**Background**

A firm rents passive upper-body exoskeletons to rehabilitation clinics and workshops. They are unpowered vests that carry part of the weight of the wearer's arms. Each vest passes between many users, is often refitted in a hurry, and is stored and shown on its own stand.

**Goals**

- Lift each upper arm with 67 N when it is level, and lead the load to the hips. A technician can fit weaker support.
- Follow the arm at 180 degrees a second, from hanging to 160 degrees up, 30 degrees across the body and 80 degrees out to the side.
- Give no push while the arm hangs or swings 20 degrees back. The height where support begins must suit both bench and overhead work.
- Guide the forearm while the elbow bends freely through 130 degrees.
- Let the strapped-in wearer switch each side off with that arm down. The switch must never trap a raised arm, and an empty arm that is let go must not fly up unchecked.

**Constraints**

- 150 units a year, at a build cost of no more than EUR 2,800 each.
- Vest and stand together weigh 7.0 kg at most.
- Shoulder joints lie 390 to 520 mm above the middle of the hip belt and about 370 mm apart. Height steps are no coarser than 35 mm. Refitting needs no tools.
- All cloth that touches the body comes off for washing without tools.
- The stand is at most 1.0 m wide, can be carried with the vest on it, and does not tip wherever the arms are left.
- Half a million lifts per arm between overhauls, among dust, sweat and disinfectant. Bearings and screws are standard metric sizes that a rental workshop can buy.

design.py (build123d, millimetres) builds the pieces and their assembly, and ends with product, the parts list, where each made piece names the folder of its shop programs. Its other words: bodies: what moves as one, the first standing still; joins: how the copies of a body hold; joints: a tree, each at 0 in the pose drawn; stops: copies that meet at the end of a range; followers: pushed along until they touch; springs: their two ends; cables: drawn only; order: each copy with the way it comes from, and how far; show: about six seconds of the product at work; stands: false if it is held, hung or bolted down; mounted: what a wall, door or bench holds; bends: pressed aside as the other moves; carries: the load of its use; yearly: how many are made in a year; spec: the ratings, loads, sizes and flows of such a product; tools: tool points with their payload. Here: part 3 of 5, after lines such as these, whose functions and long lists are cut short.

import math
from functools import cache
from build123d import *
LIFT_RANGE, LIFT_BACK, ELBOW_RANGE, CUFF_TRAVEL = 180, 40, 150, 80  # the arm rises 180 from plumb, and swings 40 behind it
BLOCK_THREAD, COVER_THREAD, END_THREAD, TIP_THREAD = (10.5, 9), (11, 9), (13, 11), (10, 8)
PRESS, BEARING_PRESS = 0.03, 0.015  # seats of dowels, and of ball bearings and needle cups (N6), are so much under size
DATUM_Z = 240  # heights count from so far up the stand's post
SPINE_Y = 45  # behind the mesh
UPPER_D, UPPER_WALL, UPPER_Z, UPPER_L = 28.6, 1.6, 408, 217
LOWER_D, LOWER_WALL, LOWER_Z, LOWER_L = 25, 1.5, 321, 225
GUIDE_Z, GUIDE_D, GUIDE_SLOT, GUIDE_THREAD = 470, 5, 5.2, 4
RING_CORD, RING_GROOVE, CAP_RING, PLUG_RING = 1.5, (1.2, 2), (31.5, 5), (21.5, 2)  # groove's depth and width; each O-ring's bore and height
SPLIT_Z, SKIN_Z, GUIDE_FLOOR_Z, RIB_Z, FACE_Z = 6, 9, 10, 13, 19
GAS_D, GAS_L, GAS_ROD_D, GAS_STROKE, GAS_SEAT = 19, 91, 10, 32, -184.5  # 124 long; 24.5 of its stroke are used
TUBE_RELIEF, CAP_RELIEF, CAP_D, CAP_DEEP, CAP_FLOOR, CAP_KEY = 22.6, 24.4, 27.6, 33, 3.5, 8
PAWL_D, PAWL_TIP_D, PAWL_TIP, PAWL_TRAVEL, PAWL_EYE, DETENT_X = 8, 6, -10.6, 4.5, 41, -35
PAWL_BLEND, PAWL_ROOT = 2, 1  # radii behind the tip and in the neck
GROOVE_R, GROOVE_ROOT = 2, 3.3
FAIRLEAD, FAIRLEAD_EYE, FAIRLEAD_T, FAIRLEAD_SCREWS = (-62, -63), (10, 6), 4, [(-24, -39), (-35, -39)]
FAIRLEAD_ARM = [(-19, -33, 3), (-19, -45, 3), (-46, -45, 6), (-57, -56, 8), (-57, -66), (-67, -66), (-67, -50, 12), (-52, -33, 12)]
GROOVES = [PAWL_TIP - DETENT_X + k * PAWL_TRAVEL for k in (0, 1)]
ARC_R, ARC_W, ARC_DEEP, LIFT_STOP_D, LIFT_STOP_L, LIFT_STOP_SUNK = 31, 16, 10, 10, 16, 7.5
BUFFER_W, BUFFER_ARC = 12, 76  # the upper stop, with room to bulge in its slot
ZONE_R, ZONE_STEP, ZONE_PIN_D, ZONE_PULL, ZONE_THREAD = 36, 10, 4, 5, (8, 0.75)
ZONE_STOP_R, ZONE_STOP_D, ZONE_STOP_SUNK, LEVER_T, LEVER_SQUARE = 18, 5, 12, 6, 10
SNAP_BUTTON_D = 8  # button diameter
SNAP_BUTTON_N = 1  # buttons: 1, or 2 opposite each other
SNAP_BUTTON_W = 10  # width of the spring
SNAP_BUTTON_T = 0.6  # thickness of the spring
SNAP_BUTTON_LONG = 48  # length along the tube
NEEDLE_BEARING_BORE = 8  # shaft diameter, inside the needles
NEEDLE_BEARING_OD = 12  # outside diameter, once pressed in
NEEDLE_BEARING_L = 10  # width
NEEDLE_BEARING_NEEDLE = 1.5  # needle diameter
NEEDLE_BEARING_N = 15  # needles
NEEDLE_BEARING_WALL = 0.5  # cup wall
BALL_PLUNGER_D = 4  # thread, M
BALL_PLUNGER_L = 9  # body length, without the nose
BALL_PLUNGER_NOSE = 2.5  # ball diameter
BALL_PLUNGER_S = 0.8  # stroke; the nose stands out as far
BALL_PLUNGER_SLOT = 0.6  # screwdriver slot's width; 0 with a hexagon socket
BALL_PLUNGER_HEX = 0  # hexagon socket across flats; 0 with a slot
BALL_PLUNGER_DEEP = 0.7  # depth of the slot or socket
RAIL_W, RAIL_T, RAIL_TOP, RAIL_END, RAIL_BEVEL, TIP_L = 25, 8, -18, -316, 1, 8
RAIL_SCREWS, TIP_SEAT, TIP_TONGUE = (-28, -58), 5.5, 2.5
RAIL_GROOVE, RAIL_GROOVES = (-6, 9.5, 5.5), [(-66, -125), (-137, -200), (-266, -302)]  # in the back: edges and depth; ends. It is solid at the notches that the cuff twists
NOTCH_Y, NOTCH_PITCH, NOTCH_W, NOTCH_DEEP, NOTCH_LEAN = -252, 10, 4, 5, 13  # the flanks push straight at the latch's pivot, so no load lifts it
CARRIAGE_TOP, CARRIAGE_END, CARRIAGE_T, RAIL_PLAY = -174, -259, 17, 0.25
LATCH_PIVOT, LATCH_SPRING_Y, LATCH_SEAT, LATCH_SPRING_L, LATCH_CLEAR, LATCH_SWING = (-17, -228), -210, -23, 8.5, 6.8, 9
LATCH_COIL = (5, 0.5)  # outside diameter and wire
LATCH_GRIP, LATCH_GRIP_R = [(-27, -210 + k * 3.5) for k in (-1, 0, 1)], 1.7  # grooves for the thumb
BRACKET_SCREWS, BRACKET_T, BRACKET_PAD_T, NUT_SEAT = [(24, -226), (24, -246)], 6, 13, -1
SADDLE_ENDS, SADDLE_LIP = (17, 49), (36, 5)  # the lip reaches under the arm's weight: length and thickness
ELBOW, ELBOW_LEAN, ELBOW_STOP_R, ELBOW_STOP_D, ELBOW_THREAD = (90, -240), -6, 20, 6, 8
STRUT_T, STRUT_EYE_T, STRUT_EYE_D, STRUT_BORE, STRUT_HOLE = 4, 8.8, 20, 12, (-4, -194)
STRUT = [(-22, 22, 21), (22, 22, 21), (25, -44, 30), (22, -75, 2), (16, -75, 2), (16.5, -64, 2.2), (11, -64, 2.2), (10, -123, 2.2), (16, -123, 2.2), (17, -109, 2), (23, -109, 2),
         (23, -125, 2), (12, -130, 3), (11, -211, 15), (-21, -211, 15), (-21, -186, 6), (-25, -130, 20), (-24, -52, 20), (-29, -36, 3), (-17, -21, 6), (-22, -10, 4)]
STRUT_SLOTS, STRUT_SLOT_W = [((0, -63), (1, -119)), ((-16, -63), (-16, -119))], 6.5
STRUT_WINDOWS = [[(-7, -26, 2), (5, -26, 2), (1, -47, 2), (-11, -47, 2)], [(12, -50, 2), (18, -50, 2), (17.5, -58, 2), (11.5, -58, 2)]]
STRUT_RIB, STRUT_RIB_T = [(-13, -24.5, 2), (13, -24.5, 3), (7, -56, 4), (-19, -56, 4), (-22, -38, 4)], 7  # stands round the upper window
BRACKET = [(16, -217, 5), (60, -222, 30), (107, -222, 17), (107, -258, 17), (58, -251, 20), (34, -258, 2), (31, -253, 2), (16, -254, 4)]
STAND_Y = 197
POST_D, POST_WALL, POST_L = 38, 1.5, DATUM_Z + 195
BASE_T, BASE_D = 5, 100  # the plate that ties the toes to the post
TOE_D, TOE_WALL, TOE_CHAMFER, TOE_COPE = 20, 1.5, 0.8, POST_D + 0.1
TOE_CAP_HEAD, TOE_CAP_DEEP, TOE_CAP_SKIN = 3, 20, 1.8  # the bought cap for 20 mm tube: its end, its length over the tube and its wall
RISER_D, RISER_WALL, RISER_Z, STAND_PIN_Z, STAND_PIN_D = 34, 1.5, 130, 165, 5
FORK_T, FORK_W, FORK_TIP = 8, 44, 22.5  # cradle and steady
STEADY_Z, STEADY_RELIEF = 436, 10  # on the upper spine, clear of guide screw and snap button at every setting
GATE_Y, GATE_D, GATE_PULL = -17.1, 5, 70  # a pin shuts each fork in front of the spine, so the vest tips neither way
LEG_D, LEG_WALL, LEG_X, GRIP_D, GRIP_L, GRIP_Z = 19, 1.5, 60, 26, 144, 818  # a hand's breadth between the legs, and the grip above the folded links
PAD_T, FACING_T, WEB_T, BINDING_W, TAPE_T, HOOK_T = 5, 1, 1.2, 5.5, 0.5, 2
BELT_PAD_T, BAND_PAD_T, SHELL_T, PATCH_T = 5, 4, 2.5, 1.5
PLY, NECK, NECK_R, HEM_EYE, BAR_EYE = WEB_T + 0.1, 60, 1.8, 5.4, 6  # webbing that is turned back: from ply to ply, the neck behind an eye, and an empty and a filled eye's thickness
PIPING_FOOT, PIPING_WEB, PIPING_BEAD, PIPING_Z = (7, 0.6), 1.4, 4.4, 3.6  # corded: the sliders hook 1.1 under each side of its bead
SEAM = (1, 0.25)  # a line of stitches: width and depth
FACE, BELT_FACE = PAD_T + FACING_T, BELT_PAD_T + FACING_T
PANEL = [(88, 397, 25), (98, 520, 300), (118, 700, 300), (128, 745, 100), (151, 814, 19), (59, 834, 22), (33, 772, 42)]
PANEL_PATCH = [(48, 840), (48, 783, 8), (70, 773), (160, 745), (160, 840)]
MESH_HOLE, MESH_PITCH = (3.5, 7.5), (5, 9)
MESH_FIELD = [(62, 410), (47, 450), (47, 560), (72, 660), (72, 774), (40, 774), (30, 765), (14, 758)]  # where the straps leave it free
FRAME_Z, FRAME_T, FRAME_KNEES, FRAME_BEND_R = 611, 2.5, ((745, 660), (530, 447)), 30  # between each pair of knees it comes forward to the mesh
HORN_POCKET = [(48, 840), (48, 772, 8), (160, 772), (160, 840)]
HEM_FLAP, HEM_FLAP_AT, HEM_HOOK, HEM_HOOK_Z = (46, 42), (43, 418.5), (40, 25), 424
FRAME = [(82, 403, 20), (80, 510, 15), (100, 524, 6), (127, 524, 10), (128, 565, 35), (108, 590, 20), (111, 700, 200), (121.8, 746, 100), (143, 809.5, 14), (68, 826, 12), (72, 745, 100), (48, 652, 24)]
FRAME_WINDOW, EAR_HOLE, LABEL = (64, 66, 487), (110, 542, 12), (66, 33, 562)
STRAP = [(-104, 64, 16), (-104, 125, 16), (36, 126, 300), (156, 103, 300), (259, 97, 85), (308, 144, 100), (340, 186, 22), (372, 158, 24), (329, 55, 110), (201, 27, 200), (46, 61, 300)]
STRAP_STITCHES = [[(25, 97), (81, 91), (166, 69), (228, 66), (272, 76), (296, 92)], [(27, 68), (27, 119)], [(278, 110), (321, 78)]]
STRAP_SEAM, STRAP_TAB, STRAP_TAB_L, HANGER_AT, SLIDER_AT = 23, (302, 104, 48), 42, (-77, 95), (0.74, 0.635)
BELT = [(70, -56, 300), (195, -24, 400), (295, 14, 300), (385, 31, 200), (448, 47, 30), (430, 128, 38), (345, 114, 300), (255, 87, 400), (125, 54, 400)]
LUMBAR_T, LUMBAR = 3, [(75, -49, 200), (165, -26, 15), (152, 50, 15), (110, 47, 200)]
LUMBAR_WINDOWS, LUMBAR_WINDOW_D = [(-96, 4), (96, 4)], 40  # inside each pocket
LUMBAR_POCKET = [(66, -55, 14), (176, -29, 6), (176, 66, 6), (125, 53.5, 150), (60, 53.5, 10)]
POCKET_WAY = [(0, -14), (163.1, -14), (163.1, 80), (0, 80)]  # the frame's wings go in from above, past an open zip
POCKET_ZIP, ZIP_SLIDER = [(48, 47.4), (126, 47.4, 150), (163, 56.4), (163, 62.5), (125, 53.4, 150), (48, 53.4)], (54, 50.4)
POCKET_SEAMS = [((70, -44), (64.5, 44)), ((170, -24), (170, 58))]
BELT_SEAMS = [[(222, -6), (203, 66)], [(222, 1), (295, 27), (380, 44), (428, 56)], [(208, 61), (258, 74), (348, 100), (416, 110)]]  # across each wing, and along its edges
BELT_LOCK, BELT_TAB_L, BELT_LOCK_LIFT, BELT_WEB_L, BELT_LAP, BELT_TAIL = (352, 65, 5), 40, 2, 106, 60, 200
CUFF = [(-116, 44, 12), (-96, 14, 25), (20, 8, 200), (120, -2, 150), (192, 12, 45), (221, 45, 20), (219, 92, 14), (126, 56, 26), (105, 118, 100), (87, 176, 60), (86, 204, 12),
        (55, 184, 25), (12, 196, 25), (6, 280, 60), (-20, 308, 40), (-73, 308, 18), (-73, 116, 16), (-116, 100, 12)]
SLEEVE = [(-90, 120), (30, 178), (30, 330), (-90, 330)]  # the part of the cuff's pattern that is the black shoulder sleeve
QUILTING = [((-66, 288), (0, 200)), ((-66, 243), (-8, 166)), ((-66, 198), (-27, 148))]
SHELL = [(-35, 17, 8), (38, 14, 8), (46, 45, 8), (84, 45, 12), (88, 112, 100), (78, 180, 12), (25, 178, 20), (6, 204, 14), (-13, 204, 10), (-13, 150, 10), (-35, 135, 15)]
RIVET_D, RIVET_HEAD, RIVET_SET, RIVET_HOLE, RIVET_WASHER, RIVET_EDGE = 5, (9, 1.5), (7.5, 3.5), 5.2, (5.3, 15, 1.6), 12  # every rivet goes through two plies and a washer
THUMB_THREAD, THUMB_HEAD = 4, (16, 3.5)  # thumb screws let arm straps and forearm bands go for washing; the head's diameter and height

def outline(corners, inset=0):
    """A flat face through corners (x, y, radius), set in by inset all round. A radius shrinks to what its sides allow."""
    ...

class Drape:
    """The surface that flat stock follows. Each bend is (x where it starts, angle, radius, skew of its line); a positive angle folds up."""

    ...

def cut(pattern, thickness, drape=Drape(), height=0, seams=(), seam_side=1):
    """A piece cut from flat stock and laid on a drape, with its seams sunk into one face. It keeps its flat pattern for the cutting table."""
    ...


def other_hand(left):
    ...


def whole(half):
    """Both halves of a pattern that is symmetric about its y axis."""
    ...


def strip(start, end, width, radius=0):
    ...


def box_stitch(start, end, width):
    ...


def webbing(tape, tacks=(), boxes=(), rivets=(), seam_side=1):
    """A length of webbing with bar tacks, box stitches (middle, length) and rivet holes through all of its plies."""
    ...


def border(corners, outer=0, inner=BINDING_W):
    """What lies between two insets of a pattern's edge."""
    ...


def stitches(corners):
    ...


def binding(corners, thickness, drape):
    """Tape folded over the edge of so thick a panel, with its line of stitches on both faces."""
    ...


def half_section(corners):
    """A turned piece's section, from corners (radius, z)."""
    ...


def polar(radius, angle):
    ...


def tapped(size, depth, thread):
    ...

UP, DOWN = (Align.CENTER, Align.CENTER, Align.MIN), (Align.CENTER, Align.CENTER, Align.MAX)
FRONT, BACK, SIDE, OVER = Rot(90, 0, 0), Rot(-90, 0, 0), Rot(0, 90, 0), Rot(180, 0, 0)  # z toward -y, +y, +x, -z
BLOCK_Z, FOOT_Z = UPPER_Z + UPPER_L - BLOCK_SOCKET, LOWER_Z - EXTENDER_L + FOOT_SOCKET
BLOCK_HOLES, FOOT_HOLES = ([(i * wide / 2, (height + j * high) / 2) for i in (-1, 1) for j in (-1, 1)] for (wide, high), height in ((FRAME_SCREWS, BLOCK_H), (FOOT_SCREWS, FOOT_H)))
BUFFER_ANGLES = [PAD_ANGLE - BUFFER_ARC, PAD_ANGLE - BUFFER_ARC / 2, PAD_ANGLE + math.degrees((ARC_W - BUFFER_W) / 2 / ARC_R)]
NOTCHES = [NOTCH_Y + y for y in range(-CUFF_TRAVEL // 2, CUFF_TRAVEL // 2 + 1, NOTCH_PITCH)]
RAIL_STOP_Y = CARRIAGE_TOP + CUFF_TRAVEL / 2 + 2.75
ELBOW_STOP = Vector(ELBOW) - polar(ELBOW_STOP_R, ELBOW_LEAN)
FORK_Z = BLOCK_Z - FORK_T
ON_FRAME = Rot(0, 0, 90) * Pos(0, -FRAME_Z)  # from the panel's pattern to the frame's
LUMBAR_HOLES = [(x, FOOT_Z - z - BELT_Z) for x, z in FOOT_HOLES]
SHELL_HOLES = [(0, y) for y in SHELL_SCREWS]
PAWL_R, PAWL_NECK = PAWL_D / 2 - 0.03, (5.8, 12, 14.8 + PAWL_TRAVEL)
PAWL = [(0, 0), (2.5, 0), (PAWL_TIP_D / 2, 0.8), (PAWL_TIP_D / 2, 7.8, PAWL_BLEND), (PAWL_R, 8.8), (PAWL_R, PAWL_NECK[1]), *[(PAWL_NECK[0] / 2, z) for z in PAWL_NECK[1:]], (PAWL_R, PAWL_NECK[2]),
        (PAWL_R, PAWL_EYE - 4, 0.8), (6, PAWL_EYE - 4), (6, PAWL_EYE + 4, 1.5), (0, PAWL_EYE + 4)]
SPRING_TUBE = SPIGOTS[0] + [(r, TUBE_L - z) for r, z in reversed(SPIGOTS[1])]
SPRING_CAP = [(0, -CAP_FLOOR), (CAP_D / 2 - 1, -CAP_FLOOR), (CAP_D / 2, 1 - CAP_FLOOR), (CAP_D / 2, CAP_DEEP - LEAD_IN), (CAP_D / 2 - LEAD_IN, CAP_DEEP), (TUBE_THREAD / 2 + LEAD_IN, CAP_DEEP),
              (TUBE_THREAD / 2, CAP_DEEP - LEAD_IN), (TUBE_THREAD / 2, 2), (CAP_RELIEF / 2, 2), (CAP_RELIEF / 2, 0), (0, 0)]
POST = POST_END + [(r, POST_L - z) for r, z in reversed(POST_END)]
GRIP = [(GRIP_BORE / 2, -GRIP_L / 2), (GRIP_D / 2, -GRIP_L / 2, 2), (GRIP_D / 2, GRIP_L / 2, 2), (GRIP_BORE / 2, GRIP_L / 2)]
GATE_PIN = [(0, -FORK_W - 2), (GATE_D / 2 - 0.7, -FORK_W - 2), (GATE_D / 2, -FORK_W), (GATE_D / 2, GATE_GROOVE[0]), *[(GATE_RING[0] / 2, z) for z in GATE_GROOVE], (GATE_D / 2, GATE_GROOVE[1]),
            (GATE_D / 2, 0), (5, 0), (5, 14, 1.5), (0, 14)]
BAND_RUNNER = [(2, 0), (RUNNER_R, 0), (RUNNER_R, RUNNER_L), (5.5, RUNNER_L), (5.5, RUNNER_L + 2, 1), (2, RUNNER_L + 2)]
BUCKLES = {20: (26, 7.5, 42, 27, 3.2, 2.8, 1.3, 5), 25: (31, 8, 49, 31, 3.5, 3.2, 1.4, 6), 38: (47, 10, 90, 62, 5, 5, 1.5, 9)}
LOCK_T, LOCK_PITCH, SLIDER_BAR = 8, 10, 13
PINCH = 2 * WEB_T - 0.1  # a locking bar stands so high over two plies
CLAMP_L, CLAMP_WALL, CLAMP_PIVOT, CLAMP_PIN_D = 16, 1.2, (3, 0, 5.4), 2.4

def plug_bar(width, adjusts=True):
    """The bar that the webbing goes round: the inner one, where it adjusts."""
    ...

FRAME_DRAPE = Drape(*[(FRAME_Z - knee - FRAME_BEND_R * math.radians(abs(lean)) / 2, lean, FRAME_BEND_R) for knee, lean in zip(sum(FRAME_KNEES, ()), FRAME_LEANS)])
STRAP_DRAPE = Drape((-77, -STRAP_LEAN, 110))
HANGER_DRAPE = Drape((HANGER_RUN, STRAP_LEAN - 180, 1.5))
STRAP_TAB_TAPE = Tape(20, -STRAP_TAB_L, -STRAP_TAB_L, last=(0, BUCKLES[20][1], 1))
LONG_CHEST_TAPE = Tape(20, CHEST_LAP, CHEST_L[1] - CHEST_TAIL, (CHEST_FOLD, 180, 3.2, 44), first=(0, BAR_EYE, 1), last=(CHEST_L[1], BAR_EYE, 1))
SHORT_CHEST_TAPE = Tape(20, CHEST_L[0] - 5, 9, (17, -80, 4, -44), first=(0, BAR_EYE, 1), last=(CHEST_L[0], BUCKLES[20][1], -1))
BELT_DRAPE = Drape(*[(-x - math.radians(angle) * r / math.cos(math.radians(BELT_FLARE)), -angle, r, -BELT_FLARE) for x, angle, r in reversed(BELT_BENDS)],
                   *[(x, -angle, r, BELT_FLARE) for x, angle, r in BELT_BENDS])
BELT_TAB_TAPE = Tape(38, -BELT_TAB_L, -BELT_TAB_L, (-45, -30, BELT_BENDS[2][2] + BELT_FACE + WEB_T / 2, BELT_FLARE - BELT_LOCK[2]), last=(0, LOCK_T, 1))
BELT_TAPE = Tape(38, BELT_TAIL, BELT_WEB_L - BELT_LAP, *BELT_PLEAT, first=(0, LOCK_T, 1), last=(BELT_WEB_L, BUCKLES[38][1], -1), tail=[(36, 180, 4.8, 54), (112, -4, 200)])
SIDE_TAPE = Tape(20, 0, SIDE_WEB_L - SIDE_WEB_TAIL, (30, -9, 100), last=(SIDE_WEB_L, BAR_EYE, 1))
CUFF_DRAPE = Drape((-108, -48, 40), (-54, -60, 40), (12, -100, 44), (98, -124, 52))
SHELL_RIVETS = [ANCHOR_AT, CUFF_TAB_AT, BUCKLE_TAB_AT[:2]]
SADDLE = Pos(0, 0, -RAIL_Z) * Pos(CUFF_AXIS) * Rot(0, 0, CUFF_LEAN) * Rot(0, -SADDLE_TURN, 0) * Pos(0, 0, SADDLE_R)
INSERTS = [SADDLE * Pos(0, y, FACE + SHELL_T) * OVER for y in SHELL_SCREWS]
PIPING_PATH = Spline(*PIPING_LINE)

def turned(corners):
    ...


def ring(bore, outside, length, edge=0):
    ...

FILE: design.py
def make_left_fairlead():
    """Turns the end of the tether that draws the pawl out, and shields the pawl's head."""
    width, height = FAIRLEAD_EYE
    mouth = [(1.75, 1), (2.3, 2.3), (3.75, height / 2), (0, height / 2)]
    eye = Solid.revolve(half_section(mouth + [(r, -z) for r, z in reversed(mouth)]), 360, Axis.Z)
    with BuildPart() as fairlead:
        extrude(Pos(0, 0, SKIN_Z) * outline(FAIRLEAD_ARM), amount=FAIRLEAD_T)
        with Locations((*FAIRLEAD, SKIN_Z)):
            Box(width, height, SKIN_Z, align=DOWN)
        with Locations(Pos(FAIRLEAD) * BACK):
            Cylinder(width / 2, height)
        add(Pos(FAIRLEAD) * BACK * eye, mode=Mode.SUBTRACT)
        with Locations(*FAIRLEAD_SCREWS):
            Hole(3.4 / 2)
    return fairlead.part


def make_right_fairlead():
    return other_hand(make_left_fairlead())


def make_pawl():
    with BuildPart() as pawl:
        revolve(half_section(PAWL), Axis.Z)
        fillet([e for e in pawl.edges().filter_by(GeomType.CIRCLE) if math.isclose(2 * e.radius, PAWL_NECK[0])], PAWL_ROOT)
        with Locations(*[(0, 0, z) for z in GROOVES]):  # detents for on and off
            Torus(GROOVE_ROOT + GROOVE_R, GROOVE_R, mode=Mode.SUBTRACT)
        with Locations(Pos(0, -6, PAWL_EYE) * FRONT, Pos(0, 6, PAWL_EYE) * BACK):  # countersunk, so that the tether doesn't chafe
            CounterSinkHole(3 / 2, 5 / 2, 7, 90)
    return pawl.part


def make_spring_tube():
    return turned(SPRING_TUBE)


def make_spring_cap():
    """A hexagon key takes it off, and the spring slides out for another grade. Its thread is longer than the spring is ever compressed:
    switched on or off, the spring is slack after 24.5 turns, with 7 still engaged."""
    with BuildPart() as cap:
        revolve(half_section(SPRING_CAP), Axis.Z)
        with BuildSketch():
            RegularPolygon(CAP_KEY / 2, 6, major_radius=False)
        extrude(amount=-CAP_FLOOR, mode=Mode.SUBTRACT)
    return cap.part


def make_zone_lever():
    with BuildPart() as lever:
        extrude(outline([(11, -12, 10), (11, 12, 10), (-ZONE_R - 8, 8, 8), (-ZONE_R - 8, -8, 8)]), amount=-LEVER_T)
        with BuildSketch():
            Rectangle(LEVER_SQUARE, LEVER_SQUARE)
            SlotArc(Edge.make_three_point_arc(*[polar(ZONE_STOP_R, 180 + k * (ZONE_STEP - 0.8)) for k in (-1, 0, 1)]), ZONE_STOP_D + 0.5)
            with Locations((-ZONE_R, 0)):
                Circle(ZONE_THREAD[0] / 2)
        extrude(amount=-LEVER_T, mode=Mode.SUBTRACT)
    return lever.part


# Rail, carriage and forearm
@cache
def make_left_rail():
    thread, (near, far, deep) = tapped(3, *TIP_THREAD), RAIL_GROOVE
    with BuildPart() as rail:
        with Locations((0, (RAIL_TOP + RAIL_END) / 2)):
            Box(RAIL_W, RAIL_TOP - RAIL_END, RAIL_T)
        chamfer(rail.edges().filter_by(Axis.Y), RAIL_BEVEL)
        with BuildSketch():
            with Locations(*[(-RAIL_W / 2, y) for y in NOTCHES]):
                SlotOverall(2 * NOTCH_DEEP, NOTCH_W, rotation=NOTCH_LEAN)
            with Locations((0, RAIL_STOP_Y)):
                Circle(3 / 2)
            with Locations(*[(0, y) for y in RAIL_SCREWS]):
                Circle(5.5 / 2)
        extrude(amount=RAIL_T, both=True, mode=Mode.SUBTRACT)
        with BuildSketch(Plane.XY.offset(-RAIL_T / 2)):
            for top, end in RAIL_GROOVES:
                with Locations(((near + far) / 2, (top + end) / 2)):
                    RectangleRounded(far - near, top - end, 5.5)
        extrude(amount=deep, mode=Mode.SUBTRACT)
        with Locations(Pos(0, RAIL_END) * FRONT):
            add(thread, mode=Mode.SUBTRACT)
    return rail.part


def make_right_rail():
    return other_hand(make_left_rail())


def make_rail_tip():
    """Its tongue, behind the rail, stops the carriage."""
    end, stop = RAIL_END - TIP_L, CARRIAGE_END - CUFF_TRAVEL / 2
    with BuildPart() as tip:
        extrude(Pos(0, 0, RAIL_T / 2) * outline([(-RAIL_W / 2, stop), (-RAIL_W / 2, end, 4), (RAIL_W / 2, end, 4), (RAIL_W / 2, stop)]), amount=-RAIL_T - TIP_TONGUE)
        chamfer(tip.faces().sort_by(Axis.Z)[-1].edges(), RAIL_BEVEL)
        with Locations((0, RAIL_END)):
            Box(RAIL_W, 40, RAIL_T, align=(Align.CENTER, Align.MIN, Align.CENTER), mode=Mode.SUBTRACT)
        with Locations(Pos(0, end) * FRONT):
            CounterBoreHole(3.4 / 2, 6 / 2, TIP_L - TIP_SEAT, TIP_L)
    return tip.part


@cache
def make_left_carriage():
    plan = outline([(-16, CARRIAGE_TOP, 2), (-16, -219, 2), (-24, -224, 3), (-24, -240, 3), (-20, -245, 3), (-20, CARRIAGE_END, 2), (22, CARRIAGE_END, 2), (22, -253), (31, -253, 2),
                    (31, -219, 4), (17, -212, 6), (17, CARRIAGE_TOP, 2)])
    (low, high), (reach, thick) = SADDLE_ENDS, SADDLE_LIP
    lip = SADDLE * cut(outline([(-12, low - 1, 4), (reach, low - 1, 4), (reach, high + 1, 4), (-12, high + 1, 4)]), thick, CUFF_DRAPE, FACE + SHELL_T)
    seat = SADDLE * Pos(0, 0, FACE + SHELL_T + 1) * outline([(-11, low, 4), (11, low, 4), (11, high, 4), (-11, high, 4)])
    root = Pos(0, 0, CARRIAGE_T / 2) * outline([(16, -238, 4), (-13, -238, 4), (-13, -199, 4), (16, -199, 4)])
    with BuildPart() as carriage:
        extrude(plan, amount=CARRIAGE_T / 2, both=True)
        loft([root, seat], ruled=True)
        add(lip)
        Box(RAIL_W + 2 * RAIL_PLAY, 600, RAIL_T + 2 * RAIL_PLAY, mode=Mode.SUBTRACT)
        with Locations((-22, -237)):  # window for the latch
            Box(20, 38, RAIL_T + 2 * RAIL_PLAY, mode=Mode.SUBTRACT)
        with Locations(LATCH_PIVOT):
            Cylinder((3 - PRESS) / 2, CARRIAGE_T, mode=Mode.SUBTRACT)
        with Locations(Pos(LATCH_SEAT + LATCH_SPRING_L, LATCH_SPRING_Y) * SIDE):
            Cylinder(2.8, 5, align=DOWN, mode=Mode.SUBTRACT)
        with Locations(*INSERTS):
            Cylinder(5 / 2, 9, align=DOWN, mode=Mode.SUBTRACT)
        with Locations(*BRACKET_SCREWS):
            Cylinder(5.3 / 2, CARRIAGE_T, mode=Mode.SUBTRACT)
        with BuildSketch(Plane.XY.offset(NUT_SEAT)):
            with Locations(*BRACKET_SCREWS):
                RegularPolygon(8.3 / 2, 6, major_radius=False)
        extrude(amount=CARRIAGE_T / 2 - NUT_SEAT, mode=Mode.SUBTRACT)
    return carriage.part


def make_right_carriage():
    return other_hand(make_left_carriage())


def make_latch():
    """A rocker: the thumb presses its tail, and its tooth leaves the rail's notch."""
    plan = outline([(-20, -203, 1.5), (-26, -203, 3), (-26, -216, 4), (-22.5, -224, 6), (-22, -240, 10), (-19, -253.9, 3), (-12.3, -253.9), (-9.8, -253.3, 0.5), (-9.8, -249.5, 0.5),
                    (-14.2, -250.5, 1.6), (-14.2, -247, 1.6), (-RAIL_W / 2, -246, 1), (-RAIL_W / 2, -243, 2), (-13.4, -240, 3), (-13.2, -228, 8), (-14.5, -222.5, 4), (-20, -219, 3)])
    with BuildPart() as latch:
        extrude(plan, amount=RAIL_T / 2, both=True)
        with Locations(LATCH_PIVOT):
            Hole(3.1 / 2)
        with Locations(*LATCH_GRIP):
            Hole(LATCH_GRIP_R)
        with Locations(Pos(LATCH_SEAT, LATCH_SPRING_Y) * SIDE):
            Cylinder(2.75, 5, align=UP, mode=Mode.SUBTRACT)
    return latch.part


def make_latch_spring():
    return ring(LATCH_COIL[0] - 2 * LATCH_COIL[1], LATCH_COIL[0], LATCH_SPRING_L)


def make_elbow_bracket():
    with BuildPart() as bracket:
        extrude(outline(BRACKET), amount=BRACKET_T / 2, both=True)
        with BuildSketch():
            SlotCenterPoint((ELBOW_STOP + ELBOW) / 2, ELBOW, STRUT_EYE_D)
        extrude(amount=BRACKET_PAD_T / 2, both=True)
        with Locations(*BRACKET_SCREWS):
            Hole(5.3 / 2)
        with Locations(ELBOW):
            Hole(ELBOW_THREAD / 2)
        with Locations(ELBOW_STOP):
            Hole((ELBOW_STOP_D - PRESS) / 2)
    return bracket.part


def make_forearm_strut():
    with BuildPart() as strut:
        extrude(outline(STRUT), amount=STRUT_T / 2, both=True)
        Cylinder(STRUT_EYE_D / 2, STRUT_EYE_T)
        extrude(outline(STRUT_RIB), amount=STRUT_RIB_T / 2, both=True)
        for window in STRUT_WINDOWS:
            extrude(outline(window), amount=STRUT_T, both=True, mode=Mode.SUBTRACT)
        with BuildSketch():
            for top, bottom in STRUT_SLOTS:
                SlotCenterPoint((Vector(top) + Vector(bottom)) / 2, top, STRUT_SLOT_W)
            SlotArc(Edge.make_three_point_arc(*[polar(ELBOW_STOP_R, 180 - ELBOW_RANGE / 2 + k * (ELBOW_RANGE / 2 - 0.5)) for k in (-1, 0, 1)]), ELBOW_STOP_D + 0.4)
            Circle(STRUT_BORE / 2)
            with Locations(STRUT_HOLE):
                Circle(6 / 2)
        extrude(amount=STRUT_EYE_T, both=True, mode=Mode.SUBTRACT)
    return strut.part


def make_band_runner():
    """Carries the forearm band along the strut's slot, since the hinge lies in front of the wearer's elbow"""
    return turned(BAND_RUNNER)


# Stand
def make_stand_base():
    return ring(POST_D + 0.2, BASE_D, BASE_T)


def toe_section(reach):
    return [(TOE_D / 2 - TOE_WALL, 0), (TOE_D / 2 - TOE_CHAMFER, 0), (TOE_D / 2, TOE_CHAMFER), (TOE_D / 2, reach), (TOE_D / 2 - TOE_WALL, reach)]


def make_toe(reach):
    """A tube, chamfered for its cap and coped to the post."""
    with BuildPart() as toe:
        revolve(half_section(toe_section(reach)), Axis.Z)
        with Locations(Pos(0, 0, reach) * SIDE):
            Hole(TOE_COPE / 2)
    return toe.part


def make_toe_cap():
    with BuildPart() as cap:
        with Locations((0, 0, -TOE_CAP_DEEP)):
            Cylinder(TOE_D / 2 + TOE_CAP_SKIN, TOE_CAP_HEAD + TOE_CAP_DEEP, align=UP)
        fillet(cap.faces().sort_by(Axis.Z)[-1].edges(), 0.8 * TOE_CAP_SKIN)
        Cylinder(TOE_D / 2, TOE_CAP_DEEP, align=DOWN, mode=Mode.SUBTRACT)
    return cap.part


def make_stand_post():
    with BuildPart() as post:
        revolve(half_section(POST), Axis.Z)
        with Locations(Pos(0, 0, DATUM_Z + STAND_PIN_Z) * FRONT):
            Hole(STAND_PIN_D / 2)
    return post.part


def make_stand_riser():
    with BuildPart() as riser:
        add(ring(RISER_D - 2 * RISER_WALL, RISER_D, FORK_Z - RISER_Z))
        with Locations(Pos(0, 0, STAND_PIN_Z - RISER_Z) * FRONT):
            Hole(STAND_PIN_D / 2)
    return riser.part


def fork(wing):
    """Reaches forward from the riser to lie round the upper spine, and takes a gate pin in its tips."""
    reach, half = SPINE_Y - STAND_Y, FORK_W / 2
    plan = outline(whole([(half, reach - FORK_TIP, 2), (half, -half, 5), (wing, -14, 8), (wing, 14, 8), (14, half + 2, 10)]))
    with BuildPart() as plate:
        with BuildSketch():
            add(plan)
            with Locations((0, reach - 20)):
                SlotCenterToCenter(40, UPPER_D + 0.4, rotation=90, mode=Mode.SUBTRACT)
            with Locations((0, reach / 2)):
                SlotOverall(-reach - 52, half, rotation=90, mode=Mode.SUBTRACT)
        extrude(amount=FORK_T)
        with Locations(Pos(0, reach + GATE_Y, FORK_T / 2) * SIDE):
            Hole((GATE_D + 0.1) / 2)
    return plate.part


def make_stand_cradle():
    with BuildPart() as cradle:
        add(fork(LEG_X + 13))
        with Locations(*whole([(LEG_X, 0)])):  # vents for welding the legs
            Hole(8 / 2)
    return cradle.part


def make_gate_pin():
    return turned(GATE_PIN)


def make_stand_steady():
    with BuildPart() as steady:
        add(fork(FORK_W / 2 + 3))
        Hole(RISER_D / 2 + 0.1)
        with Locations((0, SPINE_Y - STAND_Y + LOWER_D / 2)):  # room for the snap button
            Hole(STEADY_RELIEF / 2)
    return steady.part


def make_handle_leg():
    return ring(LEG_D - 2 * LEG_WALL, LEG_D, GRIP_Z - BLOCK_Z)

def make_handle_grip():
    with BuildPart() as grip:
        revolve(half_section(GRIP), Axis.Z)
        with Locations(*[Pos(0, 0, side * LEG_X) * SIDE for side in (-1, 1)]):
            Cylinder(LEG_D / 2 + 0.05, GRIP_D, align=UP, mode=Mode.SUBTRACT)
    return grip.part


# Bought parts
def screw(head, d, length, key):
    """head: its section from the axis out and down to the shank."""
    with BuildPart() as piece:
        revolve(half_section([*head, (d / 2, 0.12 * d - length), (0.38 * d, -length), (0, -length)]), Axis.Z)
        with BuildSketch(Plane.XY.offset(head[0][1])):
            RegularPolygon(key / 2, 6, major_radius=False)
        extrude(amount=-0.4 * d, mode=Mode.SUBTRACT)
    return piece.part


def make_button_screw(d, length):  # ISO 7380
    return screw([(0, 0.55 * d), (0.4 * d, 0.55 * d), (0.86 * d, 0.22 * d), (0.95 * d, 0.08 * d), (0.95 * d, 0), (d / 2, 0)], d, length, d / 2 + 0.5)


def make_cap_screw(d, length):  # ISO 4762
    r = 0.75 * d + 0.5
    return screw([(0, d), (r - 0.1 * d, d), (r, 0.9 * d), (r, 0), (d / 2, 0)], d, length, max(2.5, d - 1))


def make_elbow_screw():  # ISO 7379, shoulder 10 x 10
    return screw([(0, 17), (7.4, 17), (8, 16.4), (8, 10), (4.99, 10), (4.99, 0), (ELBOW_THREAD / 2, 0)], ELBOW_THREAD, 13, 5)


def make_guide_screw():  # shoulder 5 x 4
    return screw([(0, 8), (4.1, 8), (4.5, 7.6), (4.5, 4), (GUIDE_D / 2, 4), (GUIDE_D / 2, 0), (GUIDE_THREAD / 2, 0)], GUIDE_THREAD, 8, 2.5)


def make_thumb_screw():  # M4 x 8, with a flat knurled head
    (head, height), r = THUMB_HEAD, THUMB_THREAD / 2
    return turned([(0, height), (head / 2, height, 0.5), (head / 2, 0, 0.5), (r, 0), (r, -7.5), (r - 0.5, -8), (0, -8)])


def make_foot_lever():
    """A clamping lever M5 x 40. It comes out by hand, and frees the extender."""
    with BuildPart() as lever:
        revolve(half_section([(0, 24), (6.5, 24, 2), (6.5, 8), (5, 0), (2.5, 0), (2.5, -39.4), (1.9, -40), (0, -40)]), Axis.Z)
        extrude(Plane.XZ * outline([(0, 10), (45, 20, 4), (45, 29, 4), (0, 18)]), amount=4.5, both=True)
    return lever.part


def make_bracket_nut():  # ISO 7040 M5
    with BuildPart() as nut:
        with BuildSketch():
            RegularPolygon(8 / 2, 6, major_radius=False)
        extrude(amount=4.7)
        with Locations((0, 0, 4.7)):
            Cone(7.5 / 2, 6.4 / 2, 1.5, align=UP)
        Hole(5 / 2)
    return nut.part


def make_o_ring(bore, cord=RING_CORD):
    with BuildPart() as seal:
        Torus((bore + cord) / 2, cord / 2)
    return seal.part


def make_dowel(d, length):
    return turned([(0, 0), (d / 2 - 0.3, 0), (d / 2, 1), (d / 2, length - 1), (d / 2 - 0.3, length), (0, length)])


def make_spring_pin(d, length):  # ISO 8752
    with BuildPart() as pin:
        with BuildSketch():
            Circle(d / 2)
            Circle(0.3 * d, mode=Mode.SUBTRACT)
            Rectangle(d, 0.12 * d, align=(Align.MIN, Align.CENTER), mode=Mode.SUBTRACT)
        extrude(amount=length / 2, both=True)
    return pin.part


def make_inner_ring(bearing):
    return ring(bearing[0], bearing[1], bearing[3], 0.3)


def make_outer_ring(bearing):
    """With its balls and seals."""
    _, inner, outside, width = bearing
    seal, race = inner / 2 + 0.1, outside / 2 - 1.9
    return turned([(seal, 0.3), (race, 0.3), (race, 0), (outside / 2, 0, 0.3), (outside / 2, width, 0.3), (race, width), (race, width - 0.3), (seal, width - 0.3)])


def make_needle_bearing_cup():
    with BuildPart() as cup:
        Cylinder(NEEDLE_BEARING_OD / 2, NEEDLE_BEARING_L)
        fillet(cup.edges().filter_by(GeomType.CIRCLE), 0.8 * NEEDLE_BEARING_WALL)  # drawn and rolled over
        Cylinder(NEEDLE_BEARING_OD / 2 - NEEDLE_BEARING_WALL, NEEDLE_BEARING_L - 2 * NEEDLE_BEARING_WALL, mode=Mode.SUBTRACT)
        Cylinder(NEEDLE_BEARING_BORE / 2 + 0.2 * NEEDLE_BEARING_NEEDLE, NEEDLE_BEARING_L, mode=Mode.SUBTRACT)  # the lips keep the cage in
    return Pos(0, 0, NEEDLE_BEARING_L / 2) * cup.part


def make_needle_bearing_needles():
    middle, room = (NEEDLE_BEARING_BORE + NEEDLE_BEARING_NEEDLE) / 2, NEEDLE_BEARING_L - 2 * NEEDLE_BEARING_WALL
    with BuildPart() as needles:
        Cylinder(middle + 0.25 * NEEDLE_BEARING_NEEDLE, room - 0.2)  # the cage
        Cylinder(middle - 0.2 * NEEDLE_BEARING_NEEDLE, room, mode=Mode.SUBTRACT)
        with PolarLocations(middle, NEEDLE_BEARING_N):
            Cylinder(NEEDLE_BEARING_NEEDLE / 2 - 0.01, room - 0.4 * NEEDLE_BEARING_NEEDLE - 0.6)
    return Pos(0, 0, NEEDLE_BEARING_L / 2) * needles.part


def make_gas_spring_body():
    bore, stop = GAS_ROD_D / 2 + 0.03, GAS_L - 18 - GAS_STROKE
    return turned([(0, 0), (GAS_D / 2, 0, 1), (GAS_D / 2, GAS_L, 1), (bore, GAS_L), (bore, GAS_L - 14), (7.5, GAS_L - 14), (7.5, stop), (6, stop), (6, 10), (0, 10)])


def make_gas_spring_rod():
    return turned([(0, 0), (GAS_ROD_D / 2, 0, 0.5), (GAS_ROD_D / 2, -47), (7, -47), (7, -51), (0, -51)])


def make_ball_plunger_body():
    r = BALL_PLUNGER_NOSE / 2
    lip = 0.12 * r
    mouth = math.sqrt(r * r - max(0, r - BALL_PLUNGER_S - lip) ** 2) + 0.02
    with BuildPart() as body:
        with Locations((0, 0, -BALL_PLUNGER_L / 2)):
            Cylinder(BALL_PLUNGER_D / 2, BALL_PLUNGER_L)
        chamfer(body.edges().filter_by(GeomType.CIRCLE), 0.08 * BALL_PLUNGER_D)
        with Locations((0, 0, -lip / 2)):
            Cylinder(mouth, lip, mode=Mode.SUBTRACT)  # rolled in, keeps the ball
        with Locations((0, 0, -lip - 0.3 * BALL_PLUNGER_L)):
            Cylinder(r + 0.05, 0.6 * BALL_PLUNGER_L, mode=Mode.SUBTRACT)  # room for the spring
        if BALL_PLUNGER_SLOT:
            with Locations((0, 0, BALL_PLUNGER_DEEP / 2 - BALL_PLUNGER_L)):
                Box(2 * BALL_PLUNGER_D, BALL_PLUNGER_SLOT, BALL_PLUNGER_DEEP, mode=Mode.SUBTRACT)
        else:
            with BuildSketch(Plane.XY.offset(-BALL_PLUNGER_L)):
                RegularPolygon(BALL_PLUNGER_HEX / 2, 6, major_radius=False)
            extrude(amount=BALL_PLUNGER_DEEP, mode=Mode.SUBTRACT)
    return body.part


def make_ball_plunger_ball():
    with BuildPart() as ball:
        with Locations((0, 0, BALL_PLUNGER_S - BALL_PLUNGER_NOSE / 2)):
            Sphere(BALL_PLUNGER_NOSE / 2)
    return ball.part


def make_zone_plunger():
    with BuildPart() as body:
        Cylinder(ZONE_THREAD[0] / 2, LEVER_T - 0.3, align=DOWN)
        with BuildSketch():
            RegularPolygon(10 / 2, 6, major_radius=False)
        extrude(amount=3.5)
        Hole(ZONE_PIN_D / 2 + 0.03)
    return body.part


def make_zone_knob():
    pin, tip = ZONE_PIN_D / 2, 0.3 - LEVER_T - ZONE_PULL
    return turned([(0, tip), (pin - 0.3, tip), (pin, tip + 0.3), (pin, 3.5), (5, 3.5), (4.5, 8, 3), (8.2, 11, 1.5), (7.5, 15.5, 2), (0, 15.5)])


def make_stop_pad():
    with BuildPart() as pad:
        with BuildSketch():
            Circle(ARC_W / 2)
            Rectangle(ARC_W, ARC_W, align=(Align.CENTER, Align.MIN), mode=Mode.SUBTRACT)
        extrude(amount=ARC_DEEP / 2, both=True)
    return pad.part


def make_stop_buffer():
    """An empty arm that is let go comes up with 4 J at most. They shorten these 5.6 cm3 by a quarter, with 770 N; the slot has room for a third. It is glued at its round end only."""
    with BuildPart() as buffer:
        with BuildSketch():
            SlotArc(Edge.make_three_point_arc(*[polar(ARC_R, a) for a in BUFFER_ANGLES]), BUFFER_W)
            with Locations(Location(polar(ARC_R, BUFFER_ANGLES[0]), BUFFER_ANGLES[0])):
                Rectangle(ARC_W, ARC_W, align=(Align.CENTER, Align.MAX), mode=Mode.SUBTRACT)
        extrude(amount=ARC_DEEP / 2, both=True)
    return buffer.part


def make_elbow_bush():
    return turned([(5.02, 1), (9, 1), (9, 0), (STRUT_BORE / 2, 0), (STRUT_BORE / 2, -5.2), (5.7, -6), (5.02, -6)])


def make_snap_button_clip(tube, bore, stand):
    seat = math.sqrt(bore ** 2 - SNAP_BUTTON_W ** 2) / 2 - 0.05  # the leaf's edges bear on the bore
    z = seat - SNAP_BUTTON_T / 2
    flat = SNAP_BUTTON_D / 2 + 2
    back = flat + SNAP_BUTTON_T / 2 - SNAP_BUTTON_LONG
    with BuildPart() as clip:
        with BuildSketch(Plane.XZ):
            with BuildLine():
                FilletPolyline((flat, z), (-flat, z), (back, 2.4), (back, -2.4), (-flat, -z), (flat, -z), radius=1.8)
            trace(line_width=SNAP_BUTTON_T)
        extrude(amount=SNAP_BUTTON_W / 2, both=True)
        fillet(clip.faces().sort_by(Axis.X)[-2:].edges().filter_by(Axis.Z), 0.3 * SNAP_BUTTON_W)
    with BuildPart() as button:
        with Locations((0, 0, seat)):
            Cylinder(SNAP_BUTTON_D / 2, tube / 2 + stand - seat, align=(Align.CENTER, Align.CENTER, Align.MIN))
        fillet(button.faces().sort_by(Axis.Z)[-1].edges(), 0.4 * SNAP_BUTTON_D)
        with Locations((0, 0, seat)):
            Cylinder(0.3 * SNAP_BUTTON_D, SNAP_BUTTON_T + 0.7, align=(Align.CENTER, Align.CENTER, Align.MAX))  # its rivet through the leaf
    with BuildPart() as whole:
        add(clip.part)
        with Locations(*[Location((0, 0, 0), (180 * i, 0, 0)) for i in range(SNAP_BUTTON_N)]):
            add(button.part)
    return whole.part


def make_buckle_socket(strap):
    width, thick, _, length, slot, bar, wall, mouth = BUCKLES[strap]
    deep = length - 1.6 * bar - slot
    with BuildPart() as socket:
        with BuildSketch():
            with Locations((-length / 2, 0)):
                RectangleRounded(length, width, 0.1 * width)
            with Locations(*[(-mouth - 0.45 * (deep - mouth), side * width * 0.66) for side in (-1, 1)]):  # bays where fingers reach the prongs
                Ellipse(0.42 * (deep - mouth), 0.27 * width, mode=Mode.SUBTRACT)
        extrude(amount=thick)
        with BuildSketch(Plane.XZ):
            Polygon((0, 0), (0, thick), (-deep * 0.7, thick), (-length, 0.7 * thick), (-length, 0.3 * thick), (-deep * 0.7, 0), align=None)
        extrude(amount=width, both=True, mode=Mode.INTERSECT)
        with Locations((-deep / 2, 0, thick / 2)):
            Box(deep, 0.84 * width, thick - 2 * wall, mode=Mode.SUBTRACT)
        with Locations((-mouth - 0.43 * (deep - mouth), 0, thick / 2)):
            Box(0.86 * (deep - mouth), width + 1, thick - 2 * wall, mode=Mode.SUBTRACT)
        with Locations((bar + slot / 2 - length, 0)):
            Box(slot, strap + 1, 3 * thick, mode=Mode.SUBTRACT)
    return socket.part


def make_buckle_plug(strap, adjusts=True):
    """Where it adjusts, the webbing goes round the inner bar, and its tail is pinched under the end bar."""
    width, thick, closed, length, slot, bar, wall, mouth = BUCKLES[strap]
    tip, base, arm, prong = length - 1.6 * bar - slot - 1, closed - length, 0.42 * width - 0.2, 0.09 * width
    with BuildPart() as plug:
        with BuildSketch(Plane.XY.offset(wall + 0.2)):
            Polygon((1, arm - prong), (1, arm), (-mouth - 0.05, arm), (-mouth - 0.05, 0.46 * width), (-(mouth + tip) / 2, 0.44 * width), (-tip, 0.24 * width), (-tip, 0.17 * width),
                    (-(mouth + tip) / 2, arm - prong), align=None)
            mirror(about=Plane.XZ)
            with Locations((1 - tip * 0.42, 0)):
                Rectangle(tip * 0.84, 0.12 * width)
        extrude(amount=thick - 2 * wall - 0.4)
        with BuildSketch(Plane.XZ):
            Polygon((0.1, 0), (0.2 * base, 0), (base, 0.3 * thick), (base, 0.7 * thick), (0.2 * base, thick), (0.1, thick), align=None)
        extrude(amount=width / 2, both=True)
        fillet(plug.edges().group_by(Axis.X)[-1].filter_by(Axis.Z), 0.1 * width)
        window = slot + adjusts * (bar + slot)
        with Locations((base - bar - window / 2, 0)):
            Box(window, strap + 1, 3 * thick, mode=Mode.SUBTRACT)
        if adjusts:
            with Locations((base - bar, 0)):
                Box(2 * slot, strap + 1, PINCH, align=UP, mode=Mode.SUBTRACT)
            with Locations(Pos(plug_bar(strap), 0, BAR_EYE / 2) * FRONT):
                Cylinder(BAR_EYE / 2 - WEB_T, strap + 2)
    return plug.part


def make_ladder_lock(strap):
    """A strap adjuster with two round bars, at x = 0 and LOCK_PITCH, and a nose that pinches the tail against the loaded ply until it is lifted."""
    half, inside = strap / 2 + 5, strap / 2 + 0.5
    frame = outline([(-6, -half, 2), (17, -half, 8), (26, -0.45 * half, 8), (26, 0.45 * half, 8), (17, half, 8), (-6, half, 2), (-6, inside), (16, inside, 2), (22, 0.4 * half, 5),
                     (22, -0.4 * half, 5), (16, -inside, 2), (-6, -inside)])
    with BuildPart() as lock:
        extrude(Pos(0, 0, PINCH) * frame, amount=LOCK_T - PINCH - 0.8)
        with Locations(*[Pos(x, 0, LOCK_T / 2) * FRONT for x in (0, LOCK_PITCH)]):
            Cylinder(LOCK_T / 2 - WEB_T - 0.01, strap + 3)
    return lock.part


def make_chest_slider():
    """Its jaws close under the bead of a shoulder strap's piping, and squeeze it enough to stay where they are set."""
    low, high = PIPING_FOOT[1] + 0.2, PIPING_Z + PIPING_BEAD / 2 + 1.4
    with BuildPart() as slider:
        with Locations((0, 0, low)):
            Box(PIPING_BEAD + 5, 21, high - low, align=UP)
        fillet(slider.edges().filter_by(Axis.Y).group_by(Axis.Z)[-1], 2)
        with Locations(*[(SLIDER_BAR / 2 + 3, side * 11.5, low) for side in (-1, 1)]):
            Box(SLIDER_BAR + 1, 2, BAR_EYE - 2 * low, align=UP)
        with Locations(Pos(0, 0, PIPING_Z) * FRONT):
            Cylinder(PIPING_BEAD / 2 - 0.1, 30, mode=Mode.SUBTRACT)
        Box(PIPING_BEAD / 2, 30, PIPING_Z, align=UP, mode=Mode.SUBTRACT)
        with Locations(Pos(SLIDER_BAR, 0, BAR_EYE / 2) * FRONT):
            Cylinder(BAR_EYE / 2 - WEB_T, 22)
    return slider.part


def make_strap_clamp():
    """A cam buckle's body: both plies of an arm strap run between its floor and its lever."""
    with BuildPart() as body:
        extrude(Plane.XZ * outline([(-CLAMP_L / 2, -CLAMP_WALL), (CLAMP_L / 2, -CLAMP_WALL), (CLAMP_L / 2, 9, 4), (-CLAMP_L / 2, 7.5, 3)]), amount=15, both=True)
        Box(CLAMP_L, 26, 10, align=UP, mode=Mode.SUBTRACT)
        with Locations(Pos(CLAMP_PIVOT) * FRONT):
            Cylinder(CLAMP_PIN_D / 2, 30, mode=Mode.SUBTRACT)
    return body.part


def make_clamp_lever():
    """Shut: its cam stands just past centre on the two plies."""
    with BuildPart() as lever:
        extrude(Plane.XZ * outline([(6, 8.4, 2.5), (-10, 8.4, 1), (-10, 6.6), (0, 6.2, 1), (0.4, PINCH - 0.3, 0.8), (3.2, PINCH - 0.3, 1), (6, 4, 2)]), amount=12.8, both=True)
        with Locations(Pos(CLAMP_PIVOT) * FRONT):
            Cylinder(CLAMP_PIN_D / 2, 30)
    return lever.part


def make_cord_pull():
    return turned([(1.05, 0), (2.2, 0), (4, -9, 4), (3, -13, 1), (1.05, -13)])


def long_ones(places):
    return places[:2] + places[3:5]


def punched(spots, d):
    return [Pos(spot) * Face(Wire.make_circle(d / 2)) for spot in spots]


# Back panel
def make_back_frame():
    """The 100 N with which both arms press it toward the back use a third of its stand-off."""
    plan = outline(whole(FRAME))
    with BuildSketch() as flat:
        add(plan)
        with Locations((0, FRAME_WINDOW[2])):
            RectangleRounded(*FRAME_WINDOW[:2], 8, mode=Mode.SUBTRACT)
        with Locations(*whole([EAR_HOLE[:2]])):
            Circle(EAR_HOLE[2] / 2, mode=Mode.SUBTRACT)
        with Locations(*[(x, BLOCK_Z + z) for x, z in BLOCK_HOLES]):
            Circle(5.5 / 2, mode=Mode.SUBTRACT)
    return cut(ON_FRAME * flat.face(), FRAME_T, FRAME_DRAPE)


def make_rating_label():
    return cut(outline(strip(-LABEL[0] / 2, LABEL[0] / 2, LABEL[1], 2)), 0.5)


def make_back_mesh():
    panel, field = outline(whole(PANEL), TAPE_T), outline(whole(MESH_FIELD))
    spots = [(i * MESH_PITCH[0], MESH_FIELD[0][1] + 1 + j * MESH_PITCH[1]) for i in range(-20, 21) for j in range(45)]
    opening = Wire.make_rect(*MESH_HOLE)
    return cut(Face(panel.outer_wire(), [Pos(spot) * opening for spot in spots if field.is_inside(spot)]), FACING_T)


def on_panel(corners):
    return outline(whole(PANEL), TAPE_T) & outline(corners)


def make_panel_binding():
    """It takes in the mesh, the patches in front and the pockets behind, and so shuts the pockets round the frame's horns."""
    panel, back, front = whole(PANEL), -FRAME_T - WEB_T, FACING_T + PATCH_T
    layers = [(outline(panel, TAPE_T), 0, FACING_T), (stitches(panel), front + TAPE_T - SEAM[1], SEAM[1]), (stitches(panel), back - TAPE_T, SEAM[1])]
    for corners, height, thickness in ((PANEL_PATCH, FACING_T, PATCH_T), (HORN_POCKET, back, WEB_T)):
        layers += [(on_panel(half), height, thickness) for half in (corners, whole(corners)[len(corners):])]
    edge = border(panel)
    with BuildPart() as tape:
        extrude(Pos(0, 0, back - TAPE_T) * edge, amount=front - back + 2 * TAPE_T, dir=(0, 0, 1))
        for pattern, height, thickness in layers:
            extrude(Pos(0, 0, height) * pattern, amount=thickness, dir=(0, 0, 1), mode=Mode.SUBTRACT)
    return tape.part


def make_shoulder_patch():
    return cut(on_panel(PANEL_PATCH), PATCH_T, height=-PATCH_T / 2)


def make_horn_pocket():
    return cut(on_panel(HORN_POCKET), WEB_T, height=-WEB_T / 2)


def make_hem_flap():
    """Loop-faced, and sewn along its lower edge only: it is turned up on to its hook tape once the horns are in their pockets."""
    width, height = HEM_FLAP
    plan = outline(whole([(width / 2, -height / 2), (width / 2, height / 2, 6)]))
    return cut(plan, WEB_T, height=-2 * WEB_T - TAPE_T, seams=[Edge.make_line(*whole([(width / 2 - 2, 3 - height / 2)]))], seam_side=-1)


def make_hem_hook():
    return cut(outline(strip(-HEM_HOOK[0] / 2, HEM_HOOK[0] / 2, HEM_HOOK[1])), HOOK_T, height=-HOOK_T)


# Shoulder straps and chest strap
@cache
def make_left_strap_pad():
    return cut(outline(STRAP, TAPE_T), PAD_T, STRAP_DRAPE)


def make_right_strap_pad():
    return other_hand(make_left_strap_pad())


@cache
def make_left_strap_yoke():
    return cut(outline(STRAP, TAPE_T) & outline(strip(-200, STRAP_SEAM, 500)), FACING_T, STRAP_DRAPE, PAD_T)


def make_right_strap_yoke():
    return other_hand(make_left_strap_yoke())


@cache
def make_left_strap_facing():
    return cut(outline(STRAP, TAPE_T) & outline(strip(STRAP_SEAM, 500, 500)), FACING_T, height=PAD_T, seams=[Spline(*line) for line in STRAP_STITCHES])


def make_right_strap_facing():
    return other_hand(make_left_strap_facing())


@cache
def make_left_strap_binding():
    return binding(STRAP, FACE, STRAP_DRAPE)


def make_right_strap_binding():
    return other_hand(make_left_strap_binding())


@cache
def make_left_strap_piping():
    """A cord in a folded tape, sewn on by its foot. A bar tack over each end stops the slider."""
    ends = [Plane(PIPING_PATH @ u, Vector(0, 0, 1).cross(PIPING_PATH % u), PIPING_PATH % u) for u in (0, 1)]
    with BuildPart() as piping:
        with BuildSketch(ends[0]):
            for width, height in (PIPING_FOOT, (PIPING_WEB, PIPING_Z)):
                Rectangle(width, height, align=(Align.CENTER, Align.MIN))
            with Locations((0, PIPING_Z)):
                Circle(PIPING_BEAD / 2)
        sweep(path=PIPING_PATH)
        for end in ends:
            extrude(end * outline(whole([(PIPING_FOOT[0] / 2 - 0.3, 0.2), (PIPING_FOOT[0] / 2 - 0.3, PIPING_Z + 2.6, 2.8)])), amount=1.5, both=True)
    return piping.part


def make_right_strap_piping():
    return other_hand(make_left_strap_piping())


def make_strap_hanger():
    return cut(outline(strip(0, 56, 38)), WEB_T, HANGER_DRAPE, seams=box_stitch(3, 19, 32))


def make_strap_tab():
    return webbing(STRAP_TAB_TAPE, boxes=[(-24, 30)], seam_side=-1)


def make_long_chest_strap():
    return webbing(LONG_CHEST_TAPE, tacks=(7, 11, 15), seam_side=-1)


def make_short_chest_strap():
    """Folded in three, round the slider's bar and the socket's."""
    return webbing(SHORT_CHEST_TAPE, tacks=(14, 28, 35), seam_side=-1)


def keeper(width, low, high, length=10):
    """An elastic loop round a strap that is so wide and reaches from low to high. Its ends meet underneath."""
    r, across, down = 1.2, width - 1.6, high - low - 1.8
    starts = [across / 2 + k * math.pi * r / 2 + run for k, run in enumerate((0, down, down + across, 2 * down + across))]
    drape = Drape(*[(x, -90, r) for x in starts], place=Pos(0, 0, low - 0.2) * Rot(0, 0, 90) * OVER)
    return cut(outline(strip(0, starts[-1] + math.pi * r / 2 + across / 2 - 0.5, length)), FACING_T, drape)


def make_chest_keeper():
    return keeper(20, 0, WEB_T + PLY + 0.3, 14)


# Hip belt
def make_lumbar_frame():
    """Both arms at their rating, 115 N back and 190 N down, stress it with 100 MPa beside the screws."""
    return cut(outline(whole(LUMBAR)) - punched(LUMBAR_WINDOWS, LUMBAR_WINDOW_D) - punched(LUMBAR_HOLES, 5.5), LUMBAR_T, BELT_DRAPE, BELT_FACE)


def make_belt_pad():
    return cut(outline(whole(BELT), TAPE_T), BELT_PAD_T, BELT_DRAPE)


def make_belt_facing():
    seams = [Edge.make_spline([(side * x, y) for x, y in line]) for line in BELT_SEAMS for side in (-1, 1)]
    return cut(outline(whole(BELT), TAPE_T) - punched(LUMBAR_HOLES, 11), FACING_T, BELT_DRAPE, BELT_PAD_T, seams)


def make_belt_binding():
    return binding(whole(BELT), BELT_FACE, BELT_DRAPE)


@cache
def make_right_lumbar_pocket():
    return cut(outline(LUMBAR_POCKET), FACING_T, BELT_DRAPE, BELT_FACE + LUMBAR_T, [Edge.make_line(*ends) for ends in POCKET_SEAMS])


def make_left_lumbar_pocket():
    return other_hand(make_right_lumbar_pocket())


@cache
def make_right_lumbar_welt():
    """Sewn between belt and pocket, under the frame's wing and beyond its tip."""
    return cut(outline(LUMBAR_POCKET) - outline(whole(LUMBAR), -0.2) - outline(POCKET_WAY), LUMBAR_T, BELT_DRAPE, BELT_FACE)


def make_left_lumbar_welt():
    return other_hand(make_right_lumbar_welt())


@cache
def make_right_pocket_zip():
    """One of its tapes is sewn to the belt and one to the pocket."""
    chain = cut(outline(POCKET_ZIP), LUMBAR_T - TAPE_T, BELT_DRAPE, BELT_FACE + TAPE_T)
    slider = BELT_DRAPE.at(*ZIP_SLIDER, BELT_FACE + 0.8)
    body, pull = outline(strip(-5, 5, 6.6, 1.5)), Pos(0, 0, LUMBAR_T + 0.4) * (outline(strip(-18, 2, 5, 2)) - punched([(-15, 0)], 2.5))
    with BuildPart() as fastener:
        add(chain)
        extrude(slider * body, amount=LUMBAR_T + 1)
        extrude(slider * pull, amount=1.2)
    return fastener.part


def make_left_pocket_zip():
    return other_hand(make_right_pocket_zip())


@cache
def make_right_belt_tab():
    """Its box stitch goes through both plies and the belt: 60 stitches, for a pull of 190 N."""
    return webbing(BELT_TAB_TAPE, boxes=[(-23, 28)], seam_side=-1)


def make_left_belt_tab():
    return other_hand(make_right_belt_tab())


@cache
def make_right_belt_webbing():
    """Sewn round the buckle's bar, and threaded through the adjuster."""
    return webbing(BELT_TAPE, tacks=[BELT_WEB_L - x for x in (9, 24, 28)], boxes=[(BELT_TAPE.ends[0] + 16, 26)])


def make_left_belt_webbing():
    return other_hand(make_right_belt_webbing())


def make_side_webbing():
    return webbing(SIDE_TAPE, boxes=[(15, 26)])


# Sleeves and cuffs
@cache
def make_left_cuff_shell():
    """Formed hot over a drum."""
    return cut(outline(SHELL) - punched(SHELL_HOLES, 4.5) - punched(SHELL_RIVETS, RIVET_HOLE), SHELL_T, CUFF_DRAPE, FACE)


def make_right_cuff_shell():
    return other_hand(make_left_cuff_shell())


@cache
def make_left_sleeve():
    return cut(outline(CUFF, TAPE_T) & outline(SLEEVE), PAD_T, CUFF_DRAPE, seams=[Edge.make_line(*ends) for ends in QUILTING], seam_side=-1)


def make_right_sleeve():
    return other_hand(make_left_sleeve())


@cache
def make_left_cuff_pad():
    return cut(outline(CUFF, TAPE_T) - outline(SLEEVE) - punched(SHELL_HOLES, 13), PAD_T, CUFF_DRAPE)


def make_right_cuff_pad():
    return other_hand(make_left_cuff_pad())
